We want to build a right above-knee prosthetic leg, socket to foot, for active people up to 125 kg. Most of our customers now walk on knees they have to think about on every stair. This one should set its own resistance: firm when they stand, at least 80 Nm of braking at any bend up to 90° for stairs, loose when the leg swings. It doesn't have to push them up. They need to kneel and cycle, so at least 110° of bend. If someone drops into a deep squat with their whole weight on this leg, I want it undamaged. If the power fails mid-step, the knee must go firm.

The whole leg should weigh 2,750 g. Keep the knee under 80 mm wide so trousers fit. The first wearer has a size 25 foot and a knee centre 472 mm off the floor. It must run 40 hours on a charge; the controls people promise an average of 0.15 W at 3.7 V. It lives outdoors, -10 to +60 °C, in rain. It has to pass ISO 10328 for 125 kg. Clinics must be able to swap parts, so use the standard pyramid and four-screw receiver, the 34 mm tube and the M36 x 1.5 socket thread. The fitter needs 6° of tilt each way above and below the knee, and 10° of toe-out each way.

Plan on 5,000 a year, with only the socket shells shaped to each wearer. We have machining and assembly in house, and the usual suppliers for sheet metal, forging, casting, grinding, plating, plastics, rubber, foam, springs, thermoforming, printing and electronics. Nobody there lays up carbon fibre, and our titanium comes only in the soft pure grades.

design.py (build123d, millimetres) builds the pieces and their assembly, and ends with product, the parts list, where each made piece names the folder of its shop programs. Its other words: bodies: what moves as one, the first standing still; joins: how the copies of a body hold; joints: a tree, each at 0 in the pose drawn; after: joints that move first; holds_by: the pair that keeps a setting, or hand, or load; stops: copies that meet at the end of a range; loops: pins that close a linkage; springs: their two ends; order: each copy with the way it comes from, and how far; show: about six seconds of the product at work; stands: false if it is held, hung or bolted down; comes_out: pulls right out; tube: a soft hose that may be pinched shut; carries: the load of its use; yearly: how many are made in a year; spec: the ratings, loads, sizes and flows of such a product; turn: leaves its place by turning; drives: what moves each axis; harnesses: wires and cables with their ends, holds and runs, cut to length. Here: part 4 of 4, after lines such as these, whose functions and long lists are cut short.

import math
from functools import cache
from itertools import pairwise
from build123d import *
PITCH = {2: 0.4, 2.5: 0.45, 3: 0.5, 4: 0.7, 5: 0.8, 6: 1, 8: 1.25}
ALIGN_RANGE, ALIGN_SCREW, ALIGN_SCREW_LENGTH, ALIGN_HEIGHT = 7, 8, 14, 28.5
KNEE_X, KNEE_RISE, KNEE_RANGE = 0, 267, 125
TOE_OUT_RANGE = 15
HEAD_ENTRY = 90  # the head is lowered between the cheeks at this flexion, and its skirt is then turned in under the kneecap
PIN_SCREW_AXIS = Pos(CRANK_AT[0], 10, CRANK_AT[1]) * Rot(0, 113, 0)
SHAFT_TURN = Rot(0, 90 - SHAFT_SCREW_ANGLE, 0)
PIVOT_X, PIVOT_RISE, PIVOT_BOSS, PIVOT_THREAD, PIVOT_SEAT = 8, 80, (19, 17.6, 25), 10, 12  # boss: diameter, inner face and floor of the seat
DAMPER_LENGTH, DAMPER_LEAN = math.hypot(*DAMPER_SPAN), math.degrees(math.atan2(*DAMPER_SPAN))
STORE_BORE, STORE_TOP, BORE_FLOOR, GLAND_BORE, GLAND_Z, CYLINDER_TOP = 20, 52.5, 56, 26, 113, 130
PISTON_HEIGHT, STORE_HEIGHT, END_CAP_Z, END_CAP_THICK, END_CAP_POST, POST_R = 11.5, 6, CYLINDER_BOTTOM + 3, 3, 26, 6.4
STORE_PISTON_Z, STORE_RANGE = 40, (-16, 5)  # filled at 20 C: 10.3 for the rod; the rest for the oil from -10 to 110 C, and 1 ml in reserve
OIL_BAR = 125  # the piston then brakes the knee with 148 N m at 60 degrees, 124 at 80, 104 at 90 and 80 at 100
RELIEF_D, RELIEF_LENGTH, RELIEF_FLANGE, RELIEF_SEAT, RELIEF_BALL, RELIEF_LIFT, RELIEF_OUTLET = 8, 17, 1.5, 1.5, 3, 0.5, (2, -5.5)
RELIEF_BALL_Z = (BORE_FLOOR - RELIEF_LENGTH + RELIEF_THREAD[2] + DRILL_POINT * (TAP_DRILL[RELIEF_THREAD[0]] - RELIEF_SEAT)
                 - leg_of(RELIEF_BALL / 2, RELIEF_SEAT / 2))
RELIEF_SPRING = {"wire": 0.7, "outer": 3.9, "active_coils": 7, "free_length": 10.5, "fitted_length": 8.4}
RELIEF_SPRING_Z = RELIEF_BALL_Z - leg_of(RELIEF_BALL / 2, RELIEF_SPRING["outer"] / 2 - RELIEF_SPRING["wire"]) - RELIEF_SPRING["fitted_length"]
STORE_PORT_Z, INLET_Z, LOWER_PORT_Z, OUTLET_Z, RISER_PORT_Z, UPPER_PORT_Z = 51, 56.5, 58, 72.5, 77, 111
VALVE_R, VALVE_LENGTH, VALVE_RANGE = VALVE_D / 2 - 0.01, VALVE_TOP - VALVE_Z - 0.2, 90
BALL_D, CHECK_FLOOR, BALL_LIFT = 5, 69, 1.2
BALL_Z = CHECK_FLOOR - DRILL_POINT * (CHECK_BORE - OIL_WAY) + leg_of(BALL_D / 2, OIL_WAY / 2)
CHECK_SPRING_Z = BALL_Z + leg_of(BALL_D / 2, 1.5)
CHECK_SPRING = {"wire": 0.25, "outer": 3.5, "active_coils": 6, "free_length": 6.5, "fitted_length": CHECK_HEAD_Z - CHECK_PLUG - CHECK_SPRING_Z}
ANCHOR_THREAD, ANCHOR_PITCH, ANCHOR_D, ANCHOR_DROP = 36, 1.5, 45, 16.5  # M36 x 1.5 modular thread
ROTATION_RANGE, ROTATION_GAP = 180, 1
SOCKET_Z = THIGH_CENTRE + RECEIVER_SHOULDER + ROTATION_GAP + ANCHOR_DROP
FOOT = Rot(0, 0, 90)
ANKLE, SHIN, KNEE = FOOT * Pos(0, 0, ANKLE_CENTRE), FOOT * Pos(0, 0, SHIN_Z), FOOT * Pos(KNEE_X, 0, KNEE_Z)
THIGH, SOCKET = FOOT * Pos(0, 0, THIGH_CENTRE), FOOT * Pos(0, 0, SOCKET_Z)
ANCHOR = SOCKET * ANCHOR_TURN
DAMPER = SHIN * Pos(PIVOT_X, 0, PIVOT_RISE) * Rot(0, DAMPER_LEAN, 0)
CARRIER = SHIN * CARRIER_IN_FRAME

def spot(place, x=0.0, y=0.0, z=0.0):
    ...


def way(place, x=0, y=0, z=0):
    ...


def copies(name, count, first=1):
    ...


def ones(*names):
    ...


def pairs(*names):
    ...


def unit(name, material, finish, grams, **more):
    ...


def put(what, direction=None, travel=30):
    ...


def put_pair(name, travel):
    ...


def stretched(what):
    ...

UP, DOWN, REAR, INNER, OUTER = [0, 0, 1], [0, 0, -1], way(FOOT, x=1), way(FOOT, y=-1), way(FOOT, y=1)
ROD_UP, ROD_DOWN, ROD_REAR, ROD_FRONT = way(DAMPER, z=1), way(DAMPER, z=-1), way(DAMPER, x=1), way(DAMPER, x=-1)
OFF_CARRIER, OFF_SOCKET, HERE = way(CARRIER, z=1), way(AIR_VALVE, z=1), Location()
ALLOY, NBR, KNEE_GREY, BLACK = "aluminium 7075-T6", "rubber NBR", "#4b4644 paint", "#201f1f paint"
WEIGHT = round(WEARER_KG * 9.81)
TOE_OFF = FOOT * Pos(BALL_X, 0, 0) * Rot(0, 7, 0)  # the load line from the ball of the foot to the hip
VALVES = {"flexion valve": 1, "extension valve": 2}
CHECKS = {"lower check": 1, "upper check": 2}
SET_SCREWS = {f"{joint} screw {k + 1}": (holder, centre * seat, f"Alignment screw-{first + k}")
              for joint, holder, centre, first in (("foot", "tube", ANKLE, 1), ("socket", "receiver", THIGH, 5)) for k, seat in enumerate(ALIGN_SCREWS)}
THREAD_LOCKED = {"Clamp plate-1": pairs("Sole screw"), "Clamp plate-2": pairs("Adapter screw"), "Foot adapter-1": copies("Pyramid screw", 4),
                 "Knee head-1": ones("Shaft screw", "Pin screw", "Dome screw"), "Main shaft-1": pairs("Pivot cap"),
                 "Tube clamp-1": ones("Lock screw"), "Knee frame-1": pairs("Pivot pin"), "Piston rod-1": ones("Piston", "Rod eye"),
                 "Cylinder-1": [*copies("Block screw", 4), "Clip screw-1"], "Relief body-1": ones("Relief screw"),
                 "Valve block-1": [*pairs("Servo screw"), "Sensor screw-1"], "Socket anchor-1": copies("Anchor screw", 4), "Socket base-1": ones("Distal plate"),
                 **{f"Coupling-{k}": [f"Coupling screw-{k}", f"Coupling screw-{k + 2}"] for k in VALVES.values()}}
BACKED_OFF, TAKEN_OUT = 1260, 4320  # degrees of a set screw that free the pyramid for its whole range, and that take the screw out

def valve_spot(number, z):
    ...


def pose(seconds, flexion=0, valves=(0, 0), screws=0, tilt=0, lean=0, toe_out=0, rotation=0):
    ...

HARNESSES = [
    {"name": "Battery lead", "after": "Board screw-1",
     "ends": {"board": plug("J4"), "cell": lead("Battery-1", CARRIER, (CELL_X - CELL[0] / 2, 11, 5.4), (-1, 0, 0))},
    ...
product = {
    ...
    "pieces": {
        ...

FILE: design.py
        "Pivot bush": unit("wrapped PTFE-lined plain bush 8 x 10 x 6", "bronze", "bronze", 1.2),
        "Eye bush": unit("wrapped PTFE-lined plain bush 8 x 10 x 12", "bronze", "bronze", 2.4),
        "Guide bush": unit("wrapped PTFE-lined plain bush 10 x 12 x 6", "bronze", "bronze", 1.5),
        "Wiper": unit("lip seal G 10 x 14 x 3 NBR, fitted as a rod wiper", NBR, "black rubber", 0.4),
        "Piston seal": unit("low-friction piston seal 25 x 20.1 x 2.2, PTFE glide face on NBR, 400 bar", NBR, "black rubber", 0.5),
        "Rod seal": unit("low-friction rod seal 10 x 14.9 x 2.2, PTFE glide face on NBR, 400 bar", NBR, "black rubber", 0.3),
        "Guide ring": unit("split piston guide ring ISO 10766, 25 x 21.9 x 4, bronze-filled PTFE", "PTFE", "#6b5a44 plastic", 1.3, flexible=True),
        "Link seal": unit("O-ring 19 x 1 NBR 90", NBR, "black rubber", 0.1),
        "Fill washer": unit("sealing washer DIN 7603 A 5 x 9 x 1, soft aluminium", "aluminium", "aluminium", 0.1),
        "Sealing washer": unit("sealing washer DIN 7603 A 8 x 11.5 x 1, soft aluminium", "aluminium", "aluminium", 0.14),
        "Way plug": unit("expander sealing plug 3 x 3.6, for the accumulator way", "stainless steel", "steel", 0.2),
        "Expander plug": unit("expander sealing plug 3 x 3.6", "stainless steel", "steel", 0.2),
        "Top snap ring": unit("DIN 472 circlip 26 x 1.2", "spring steel", "blackened steel", 1.2, flexible=True),
        "Bottom snap ring": unit("DIN 472 circlip 20 x 1", "spring steel", "blackened steel", 0.8, flexible=True),
        "Gland seal": {"bought": "ORING 22x2"},
        "Accumulator seal": {"bought": "ORING 16x2"},
        "Bush seal": {"bought": "ORING 6.5x1"},
        "Distal seal": {"bought": "ORING 20x1.5"},
        "Valve seal": {"bought": "ORING 3x1"},
        "Port seal": {"bought": "ORING 4x1"},
        "Air valve seal": {"bought": "ORING 20x1.5"},
        "Check ball": {"bought": "BALL 5"},
        "Relief ball": {"bought": "BALL 3"},
        "Relief screw": {"bought": "ISO4026 M5x5"},
        "Crank pin": {"bought": "ISO2338 8x28"},
        "Pin screw": {"bought": "ISO4026 M3x6"},
        "Sole screw": {"bought": "ISO7380 M6x25"},
        "Adapter screw": {"bought": "ISO4762 M6x25"},
        "Pyramid screw": {"bought": "ISO10642 M5x12"},
        "Lock screw": {"bought": "ISO7380 M4x8"},
        "Clip screw": {"bought": "ISO7380 M3x6"},
        "Alignment screw": {"bought": "ISO4026 M8x14", "finish": "blackened steel"},
        "Clamp screw": {"bought": "ISO4762 M5x16"},
        "Cover screw": {"bought": "ISO7380 M3x6"},
        "Carrier screw": {"bought": "ISO7380 M2.5x5"},
        "Board screw": {"bought": "TAPPING 2.2x5"},
        "Shaft screw": {"bought": "ISO4026 M5x6"},
        "Coupling screw": {"bought": "ISO4026 M2x3"},
        "Sensor screw": {"bought": "ISO7380 M2.5x5"},
        "Block screw": {"bought": "ISO4762 M3x16"},
        "Fill plug": {"bought": "ISO7380 M5x6"},
        "Servo screw": {"bought": "ISO4026 M3x4"},
        "Anchor clamp screw": {"bought": "ISO4762 M5x16", "finish": "blackened steel"},
        "Anchor screw": {"bought": "ISO10642 M5x12"},
        "Dome screw": {"bought": "ISO7380 M8x30"},
    },
    "bodies": {
        "foot": ones("Sole spring"),
        "tube": ones("Tube receiver", "Sensor tube", "Strain gauge bridge", "Plug collar"),
        "shin": [*ones("Knee frame", "Tube clamp", "Clamp screw", "Lock screw", "Rear cover", "Charging socket", "Programming socket",
                       "Dust cap", "Small dust cap", "Hall sensor", "Vibration motor", "Carrier", "Lid gasket", "Carrier lid", "Vent membrane", "Battery", "Main board"),
                 *pairs("Cover screw", "Needle bearing", "Thrust washer", "Carrier screw", "Pivot pin"), *copies("Bumper", 4), *copies("Board screw", 3)],
        "head": [*ones("Knee head", "Main shaft", "Shaft screw", "Encoder magnet", "Crank pin", "Pin screw", "Knee pyramid", "Dome screw"), *pairs("Pivot cap")],
        "receiver": ones("Socket receiver"),
        "socket": [*ones("Socket anchor", "Anchor clamp screw", "Socket frame", "Floor pad", "Inner socket", "Air valve housing", "Air valve seal",
                         "Air valve plug", "Umbrella valve", "Socket base", "Distal plate", "Distal seal"), *copies("Anchor screw", 4)],
        "damper": [*ones("Cylinder", "Gland cap", "Gland seal", "Rod seal", "Guide bush", "Wiper", "Top snap ring", "Accumulator spring", "End cap",
                         "Bottom snap ring", "Valve block", "Port seal", "Fill plug", "Fill washer", "Way plug", "Expander plug", "Relief body",
                         "Relief spring", "Relief screw", "Lead clip", "Clip screw", "Oil sensor", "Sensor screw"), "Vent membrane-2", *copies("Block screw", 4),
                   *pairs("Pivot bush", "Sealing washer", "Link seal", "Valve bush", "Bush seal", "Valve seal", "Servo motor", "Servo plug", "Servo screw",
                          "Check spring", "Check plug")],
        "rod": ones("Piston rod", "Piston", "Piston seal", "Guide ring", "Rod eye", "Eye bush"),
        "relief": ones("Relief ball"),
        "accumulator": ones("Accumulator piston", "Accumulator seal"),
        **{name: [f"Rotary valve-{k}", f"Coupling-{k}", *THREAD_LOCKED[f"Coupling-{k}"], f"Servo shaft-{k}"] for name, k in VALVES.items()},
        **{name: [f"Check ball-{k}"] for name, k in CHECKS.items()},
        **{name: [copy] for name, (_, _, copy) in SET_SCREWS.items()},
    },
    "joins": [
        ["Heel wedge-1", "Sole spring-1", "glue"], ["Toe pad-1", "Sole spring-1", "glue"],
        ["Foot shell-1", "Sock-1", "snap"],  # the ledge catches over the heel of the spring, with the sock between them
        ["Tube receiver-1", "Sensor tube-1", "glue"], ["Strain gauge bridge-1", "Sensor tube-1", "glue"],
        ["Tube clamp-1", "Knee frame-1", "glue"], ["Hall sensor-1", "Knee frame-1", "glue"],
        ["Vibration motor-1", "Carrier-1", "glue"], ["Battery-1", "Carrier-1", "glue"],  # double-sided tape
        ["Charging socket-1", "Rear cover-1", "glue"], ["Programming socket-1", "Rear cover-1", "glue"],  # bedded in sealant; their nuts are left off
        ["Dust cap-1", "Charging socket-1", "press"], ["Small dust cap-1", "Programming socket-1", "press"],
        ["Carrier lid-1", "Carrier-1", "snap"], ["Vent membrane-1", "Carrier lid-1", "glue"], ["Vent membrane-2", "End cap-1", "glue"],
        ["Plug collar-1", "Sensor tube-1", "press"], *([f"Servo plug-{k}", f"Servo motor-{k}", "press"] for k in VALVES.values()),
        *([copy, "Knee frame-1", "glue"] for copy in copies("Bumper", 4)), *([copy, "Knee frame-1", "press"] for copy in pairs("Needle bearing")),
        ["Encoder magnet-1", "Knee head-1", "glue"], ["Crank pin-1", "Knee head-1", "glue"],
        ["Relief body-1", "Cylinder-1", "press"],
        *([copy, "Cylinder-1", "press"] for copy in (*pairs("Pivot bush"), "Expander plug-1")),  # the plug's ball spreads it into the wall
        *([copy, "Valve block-1", "press"] for copy in (*pairs("Valve bush"), "Way plug-1")),
        ["Guide bush-1", "Gland cap-1", "press"], ["Wiper-1", "Gland cap-1", "press"], ["Eye bush-1", "Rod eye-1", "press"],
        ["Floor pad-1", "Socket frame-1", "weld"],  # with a shaped hot plate, over the whole face
        ["Air valve housing-1", "Inner socket-1", "weld"], ["Umbrella valve-1", "Air valve plug-1", "snap"],
        *([copy, holder, "glue"] for holder, locked in THREAD_LOCKED.items() for copy in locked),  # threads with removable anaerobic lock
    ],
    "joints": [
        # All four set screws hold a pyramid, and its flats allow no turn; the 2 degrees are its play while they are backed off
        {"name": "foot alignment", "type": "ball", "on": "foot", "moves": "tube", "at": spot(ANKLE), "axis": UP,
         "range": {"tilt": [-ALIGN_RANGE, ALIGN_RANGE], "lean": [-ALIGN_RANGE, ALIGN_RANGE], "turn": [-2, 2]},
         "after": {name: BACKED_OFF for name in SET_SCREWS if name.startswith("foot")}, "holds_by": ["Alignment screw-1", "Pyramid-1"]},
        {"name": "toe-out", "type": "hinge", "on": "tube", "moves": "shin", "at": spot(SHIN), "axis": UP, "range": [-TOE_OUT_RANGE, TOE_OUT_RANGE],
         "holds_by": ["Tube clamp-1", "Sensor tube-1"]},  # the loosened clamp has no stop; the range is what a fitter uses
        {"name": "knee", "type": "hinge", "on": "shin", "moves": "head", "at": spot(KNEE), "axis": OUTER, "range": [0, KNEE_RANGE],
         "holds_by": "load"},  # the wearer's weight holds it on its stop, and the damper brakes it
        {"name": "socket alignment", "type": "ball", "on": "head", "moves": "receiver", "at": spot(THIGH), "axis": UP,
         "range": {"tilt": [-ALIGN_RANGE, ALIGN_RANGE], "lean": [-ALIGN_RANGE, ALIGN_RANGE], "turn": [-2, 2]},
         "after": {name: BACKED_OFF for name in SET_SCREWS if name.startswith("socket")}, "holds_by": ["Alignment screw-5", "Knee pyramid-1"]},
        {"name": "socket rotation", "type": "screw", "on": "receiver", "moves": "socket", "at": spot(SOCKET), "axis": UP, "pitch": ANCHOR_PITCH,
         "range": [-ROTATION_RANGE, ROTATION_RANGE], "holds_by": ["Socket anchor-1", "Socket receiver-1"]},
        {"name": "damper pivot", "type": "hinge", "on": "shin", "moves": "damper", "at": spot(DAMPER), "axis": OUTER},
        {"name": "rod", "type": "slide", "on": "damper", "moves": "rod", "at": spot(DAMPER, z=GLAND_Z), "axis": ROD_UP},
        {"name": "accumulator", "type": "slide", "on": "damper", "moves": "accumulator", "at": spot(DAMPER, z=STORE_PISTON_Z), "axis": ROD_UP,
         "range": STORE_RANGE, "holds_by": "load"},  # the oil makes it follow the rod
        *({"name": name, "type": "hinge", "on": "damper", "moves": name, "at": valve_spot(k, INLET_Z), "axis": ROD_UP, "range": [0, VALVE_RANGE]}
          for name, k in VALVES.items()),
        *({"name": name, "type": "slide", "on": "damper", "moves": name, "at": valve_spot(k, BALL_Z), "axis": ROD_UP, "range": [0, BALL_LIFT],
           "holds_by": "load"} for name, k in CHECKS.items()),
        {"name": "relief", "type": "slide", "on": "damper", "moves": "relief", "at": spot(DAMPER, z=RELIEF_BALL_Z), "axis": ROD_DOWN,
         "range": [0, RELIEF_LIFT], "holds_by": "load"},
        # The prosthetist tightens the set screws to 15 N m, with thread lock, once the alignment is right.
        *({"name": name, "type": "screw", "on": holder, "moves": name, "at": spot(seat), "axis": way(seat, z=1), "pitch": PITCH[ALIGN_SCREW],
           "range": [0, TAKEN_OUT], "comes_out": True} for name, (holder, seat, _) in SET_SCREWS.items()),
    ],
    "loops": [{"between": ["rod", "head"], "at": spot(DAMPER, z=DAMPER_LENGTH), "axis": OUTER}],
    "stops": [{"joint": "knee", "at": 0, "between": ["Knee head-1", "Bumper-1"]},
              {"joint": "knee", "at": KNEE_RANGE, "between": ["Knee head-1", "Bumper-3"]},
              {"joint": "accumulator", "at": STORE_RANGE[0], "between": ["Accumulator piston-1", "End cap-1"]},
              {"joint": "accumulator", "at": STORE_RANGE[1], "between": ["Accumulator piston-1", "Cylinder-1"]},
              {"joint": "relief", "at": 0, "between": ["Relief ball-1", "Relief body-1"]},
              *({"joint": name, "at": at, "between": [f"Check ball-{k}", other]}
                for name, k in CHECKS.items() for at, other in ((0, "Valve block-1"), (BALL_LIFT, f"Check plug-{k}")))],
    "springs": [{"copy": "Accumulator spring-1", "from": ["damper", spot(DAMPER, z=END_CAP_Z + END_CAP_THICK)], "to": ["accumulator", spot(DAMPER, z=STORE_PISTON_Z)]},
                {"copy": "Relief spring-1", "from": ["damper", spot(DAMPER, z=RELIEF_SPRING_Z)],
                 "to": ["relief", spot(DAMPER, z=RELIEF_SPRING_Z + RELIEF_SPRING["fitted_length"])]},
                *({"copy": f"Check spring-{k}", "from": [name, valve_spot(k, CHECK_SPRING_Z)],
                   "to": ["damper", valve_spot(k, CHECK_SPRING_Z + CHECK_SPRING["fitted_length"])]} for name, k in CHECKS.items())],
    # The wearer moves the knee; the controller moves only the two valves that brake it. The speed is without load, the peak at stall.
    "drives": [{"joint": name, "by": [f"Servo motor-{k}", f"Servo shaft-{k}"], "rated": 0.03, "peak": 0.06, "speed": 900, "brake": False}
               for name, k in VALVES.items()],
    "harnesses": HARNESSES,

    "order": [
        put(ones("Sole spring", "C spring")), put("Clamp plate-1", REAR, 45), put(pairs("Sole screw"), DOWN), put(ones("Heel wedge", "Toe pad"), DOWN),
        put("Foot adapter-1", UP), put("Clamp plate-2", REAR, 45), put(pairs("Adapter screw"), UP), put("Pyramid-1", UP), put(copies("Pyramid screw", 4), UP),
        stretched("Sock-1"), stretched("Foot shell-1"),
        {"group": "tube adapter", "steps": [put("Sensor tube-1"), put("Strain gauge bridge-1", DOWN, 50), put("Tube receiver-1", DOWN), put("Plug collar-1", UP, 40)]},
        put("@tube adapter", UP),
        *(put(copy, way(seat, z=1), 16) for holder, seat, copy in SET_SCREWS.values() if holder == "tube"),
        {"group": "gland", "steps": [put("Gland cap-1"), put("Rod seal-1", ROD_DOWN), put("Guide bush-1", ROD_DOWN), put("Wiper-1", ROD_UP),
                                     put("Gland seal-1", ROD_DOWN)]},
        {"group": "rod set", "steps": [put("Piston rod-1"), put("Piston-1", ROD_DOWN), put("Piston seal-1", ROD_DOWN), put("Guide ring-1", ROD_FRONT),
                                       put("@gland", ROD_UP, 100)]},
        {"group": "accumulator set", "steps": [put("Accumulator piston-1"), put("Accumulator seal-1", ROD_UP)]},
        *({"group": f"valve {k}", "steps": [put(f"Valve bush-{k}"), put(f"Bush seal-{k}", ROD_UP), put(f"Valve seal-{k}", ROD_UP),
                                              put(f"Rotary valve-{k}", ROD_UP)]} for k in VALVES.values()),
        {"group": "relief valve", "steps": [put("Relief body-1"), put("Relief ball-1", ROD_DOWN), put("Relief spring-1", ROD_DOWN), put("Relief screw-1", ROD_DOWN)]},
        *({"group": f"servo {k}", "steps": [put([f"Servo motor-{k}", f"Servo shaft-{k}"]), put(f"Coupling-{k}", ROD_UP),
                                              put(f"Coupling screw-{k}", ROD_FRONT)]} for k in VALVES.values()),
        {"group": "valve group", "steps": [
            put("Valve block-1"), put("Way plug-1", ROD_UP), put("@valve 1", ROD_DOWN, 40), put("@valve 2", ROD_DOWN, 40),
            put("@servo 1", ROD_DOWN), put("@servo 2", ROD_DOWN), *put_pair("Servo screw", 10), put(copies("Coupling screw", 2, 3), ROD_FRONT),
            put(pairs("Check ball"), ROD_UP), put(pairs("Check spring"), ROD_UP), put(pairs("Sealing washer"), ROD_UP), put(pairs("Check plug"), ROD_UP),
            put([*pairs("Link seal"), "Port seal-1"], ROD_FRONT)]},
        {"group": "hydraulic unit", "steps": [
            put("Cylinder-1"), *put_pair("Pivot bush", 10), put("Expander plug-1", ROD_UP), put("@relief valve", ROD_UP, 100),
            put("@accumulator set", ROD_DOWN, 80), put("Accumulator spring-1", ROD_DOWN, 70), put("End cap-1", ROD_DOWN), put("Bottom snap ring-1", ROD_DOWN),
            put("@rod set", ROD_UP, 40), put("Top snap ring-1", ROD_UP, 85), put("Rod eye-1", ROD_UP), put("Eye bush-1", OUTER),
            put("Lead clip-1", ROD_REAR), put("Clip screw-1", ROD_REAR), put("@valve group", ROD_REAR), put(copies("Block screw", 4), ROD_REAR),
            put("Fill washer-1", OUTER, 10), put("Fill plug-1", OUTER, 10), put("Vent membrane-2", ROD_DOWN)]},  # after filling under vacuum
        {"group": "head set", "steps": [put("Knee head-1"), put("Encoder magnet-1", OUTER), *put_pair("Thrust washer", 10)]},
        {"group": "lid set", "steps": [put("Carrier lid-1"), put("Lid gasket-1", way(CARRIER, z=-1)), put("Vent membrane-1", OFF_CARRIER)]},
        {"group": "electronics", "steps": [put("Carrier-1"), put(ones("Battery", "Vibration motor", "Main board"), OFF_CARRIER),
                                           put(copies("Board screw", 3), OFF_CARRIER), put("@lid set", OFF_CARRIER)]},
        {"group": "cover set", "steps": [put("Rear cover-1"), put(ones("Charging socket", "Programming socket"), REAR), put(ones("Dust cap", "Small dust cap"), REAR)]},
        {"group": "knee unit", "steps": [
            put("Knee frame-1"), put("Tube clamp-1", DOWN, 55), put("Lock screw-1", REAR), *put_pair("Needle bearing", 20),
            put(copies("Bumper", 2), UP), put(copies("Bumper", 2, 3), REAR, 45), put("Hall sensor-1", REAR, 45),
            {"put": ["@electronics"], "path": [way(FOOT, x=30, z=-1), way(FOOT, x=15, z=30), way(FOOT, x=3.5, z=15), way(FOOT, z=190)]},
            put(pairs("Carrier screw"), OFF_CARRIER, 90),
            {**put("@head set", UP, 70), "turn": {"at": spot(KNEE), "axis": OUTER, "angle": HEAD_ENTRY}},
            put("Main shaft-1", INNER, 75), put("Shaft screw-1", way(KNEE * SHAFT_TURN, z=1)), *put_pair("Pivot cap", 20),
            {"put": ["@hydraulic unit"], "turn": {"at": spot(SHIN, PIVOT_X + 300, 0, PIVOT_RISE + 8), "axis": OUTER, "angle": 8},  # it goes in on a curve behind the head
             "path": [way(FOOT, z=12), way(FOOT, x=17, z=16), way(FOOT, x=10, z=25), way(FOOT, x=60, z=60)]}, *put_pair("Pivot pin", 20),
            *({"put": [copy], "path": [way(DAMPER, z=-4), way(FOOT, x=40)]} for copy in pairs("Servo plug")),
            put("Oil sensor-1", way(DAMPER, x=0.28, z=0.96)), put("Sensor screw-1", ROD_REAR),
            put("Crank pin-1", OUTER, 55), put("Pin screw-1", way(KNEE * PIN_SCREW_AXIS, z=1)), put("Knee pyramid-1", UP), put("Dome screw-1", UP, 35)]},
        put("@knee unit", UP, 55), put("Clamp screw-1", OUTER), put("@cover set", REAR), put(pairs("Cover screw"), REAR),
        {"group": "distal set", "steps": [put("Distal plate-1"), put("Distal seal-1", DOWN)]},
        {"group": "frame set", "steps": [put("Socket frame-1"), put("Floor pad-1", UP, 310)]},
        {"group": "socket set", "steps": [
            put("Socket anchor-1"), put("@frame set", UP), put("Socket base-1", UP, 310), put(copies("Anchor screw", 4), UP, 310), put("Socket receiver-1", DOWN),
            put("Anchor clamp screw-1", way(ANCHOR, y=-1)), put("Inner socket-1", UP, 300), put("@distal set", UP, 300),
            put("Air valve housing-1", OFF_SOCKET), put("Air valve seal-1", OFF_SOCKET), put("Air valve plug-1", OFF_SOCKET), put("Umbrella valve-1", OFF_SOCKET)]},
        put("@socket set", UP),
        *(put(copy, way(seat, z=1), 16) for holder, seat, copy in SET_SCREWS.values() if holder == "receiver"),
    ],
    "show": [pose(0.2, valves=(70, 0)), pose(0.5, 15, (70, 0)), pose(0.4, 0, (0, 20)), pose(0.6, 62, (30, 0)), pose(0.6, 0, (70, 60)),
             pose(1.2, 90, (60, 0)), pose(0.5, 120, (80, 0)), pose(1.2),
             pose(0.4, screws=BACKED_OFF), pose(0.6, screws=BACKED_OFF, tilt=5, toe_out=12, rotation=-30),
             pose(0.8, screws=BACKED_OFF, lean=5, toe_out=-12, rotation=30), pose(0.5, screws=BACKED_OFF), pose(0.4)],
    "carries": [{"on": ["Socket anchor-1"], "newtons": WEIGHT}],
    "stands": False,  # it is worn
    "spec": {"grams": 2750,
             "volts": 3.7, "run_hours": 40, "watts": 0.15, "celsius": [-10, 60],
             "loads": [{"in": "Cylinder-1", "bar": OIL_BAR},
                       {"on": "Socket anchor-1", "newtons": WEIGHT, "at": spot(TOE_OFF, z=SOCKET_Z), "way": way(TOE_OFF, z=-1)}],
             "flows": [{"of": "hydraulic oil", "bar": OIL_BAR, "in": spot(DAMPER, -9, 0, chamber), "out": spot(DAMPER, -7, 0, STORE_PORT_Z),
                        "open": {name: 0}, "shut": {name: VALVE_RANGE}, "bore": 1.5} for name, chamber in zip(VALVES, (OUTLET_Z, GLAND_Z - 1))]},
}
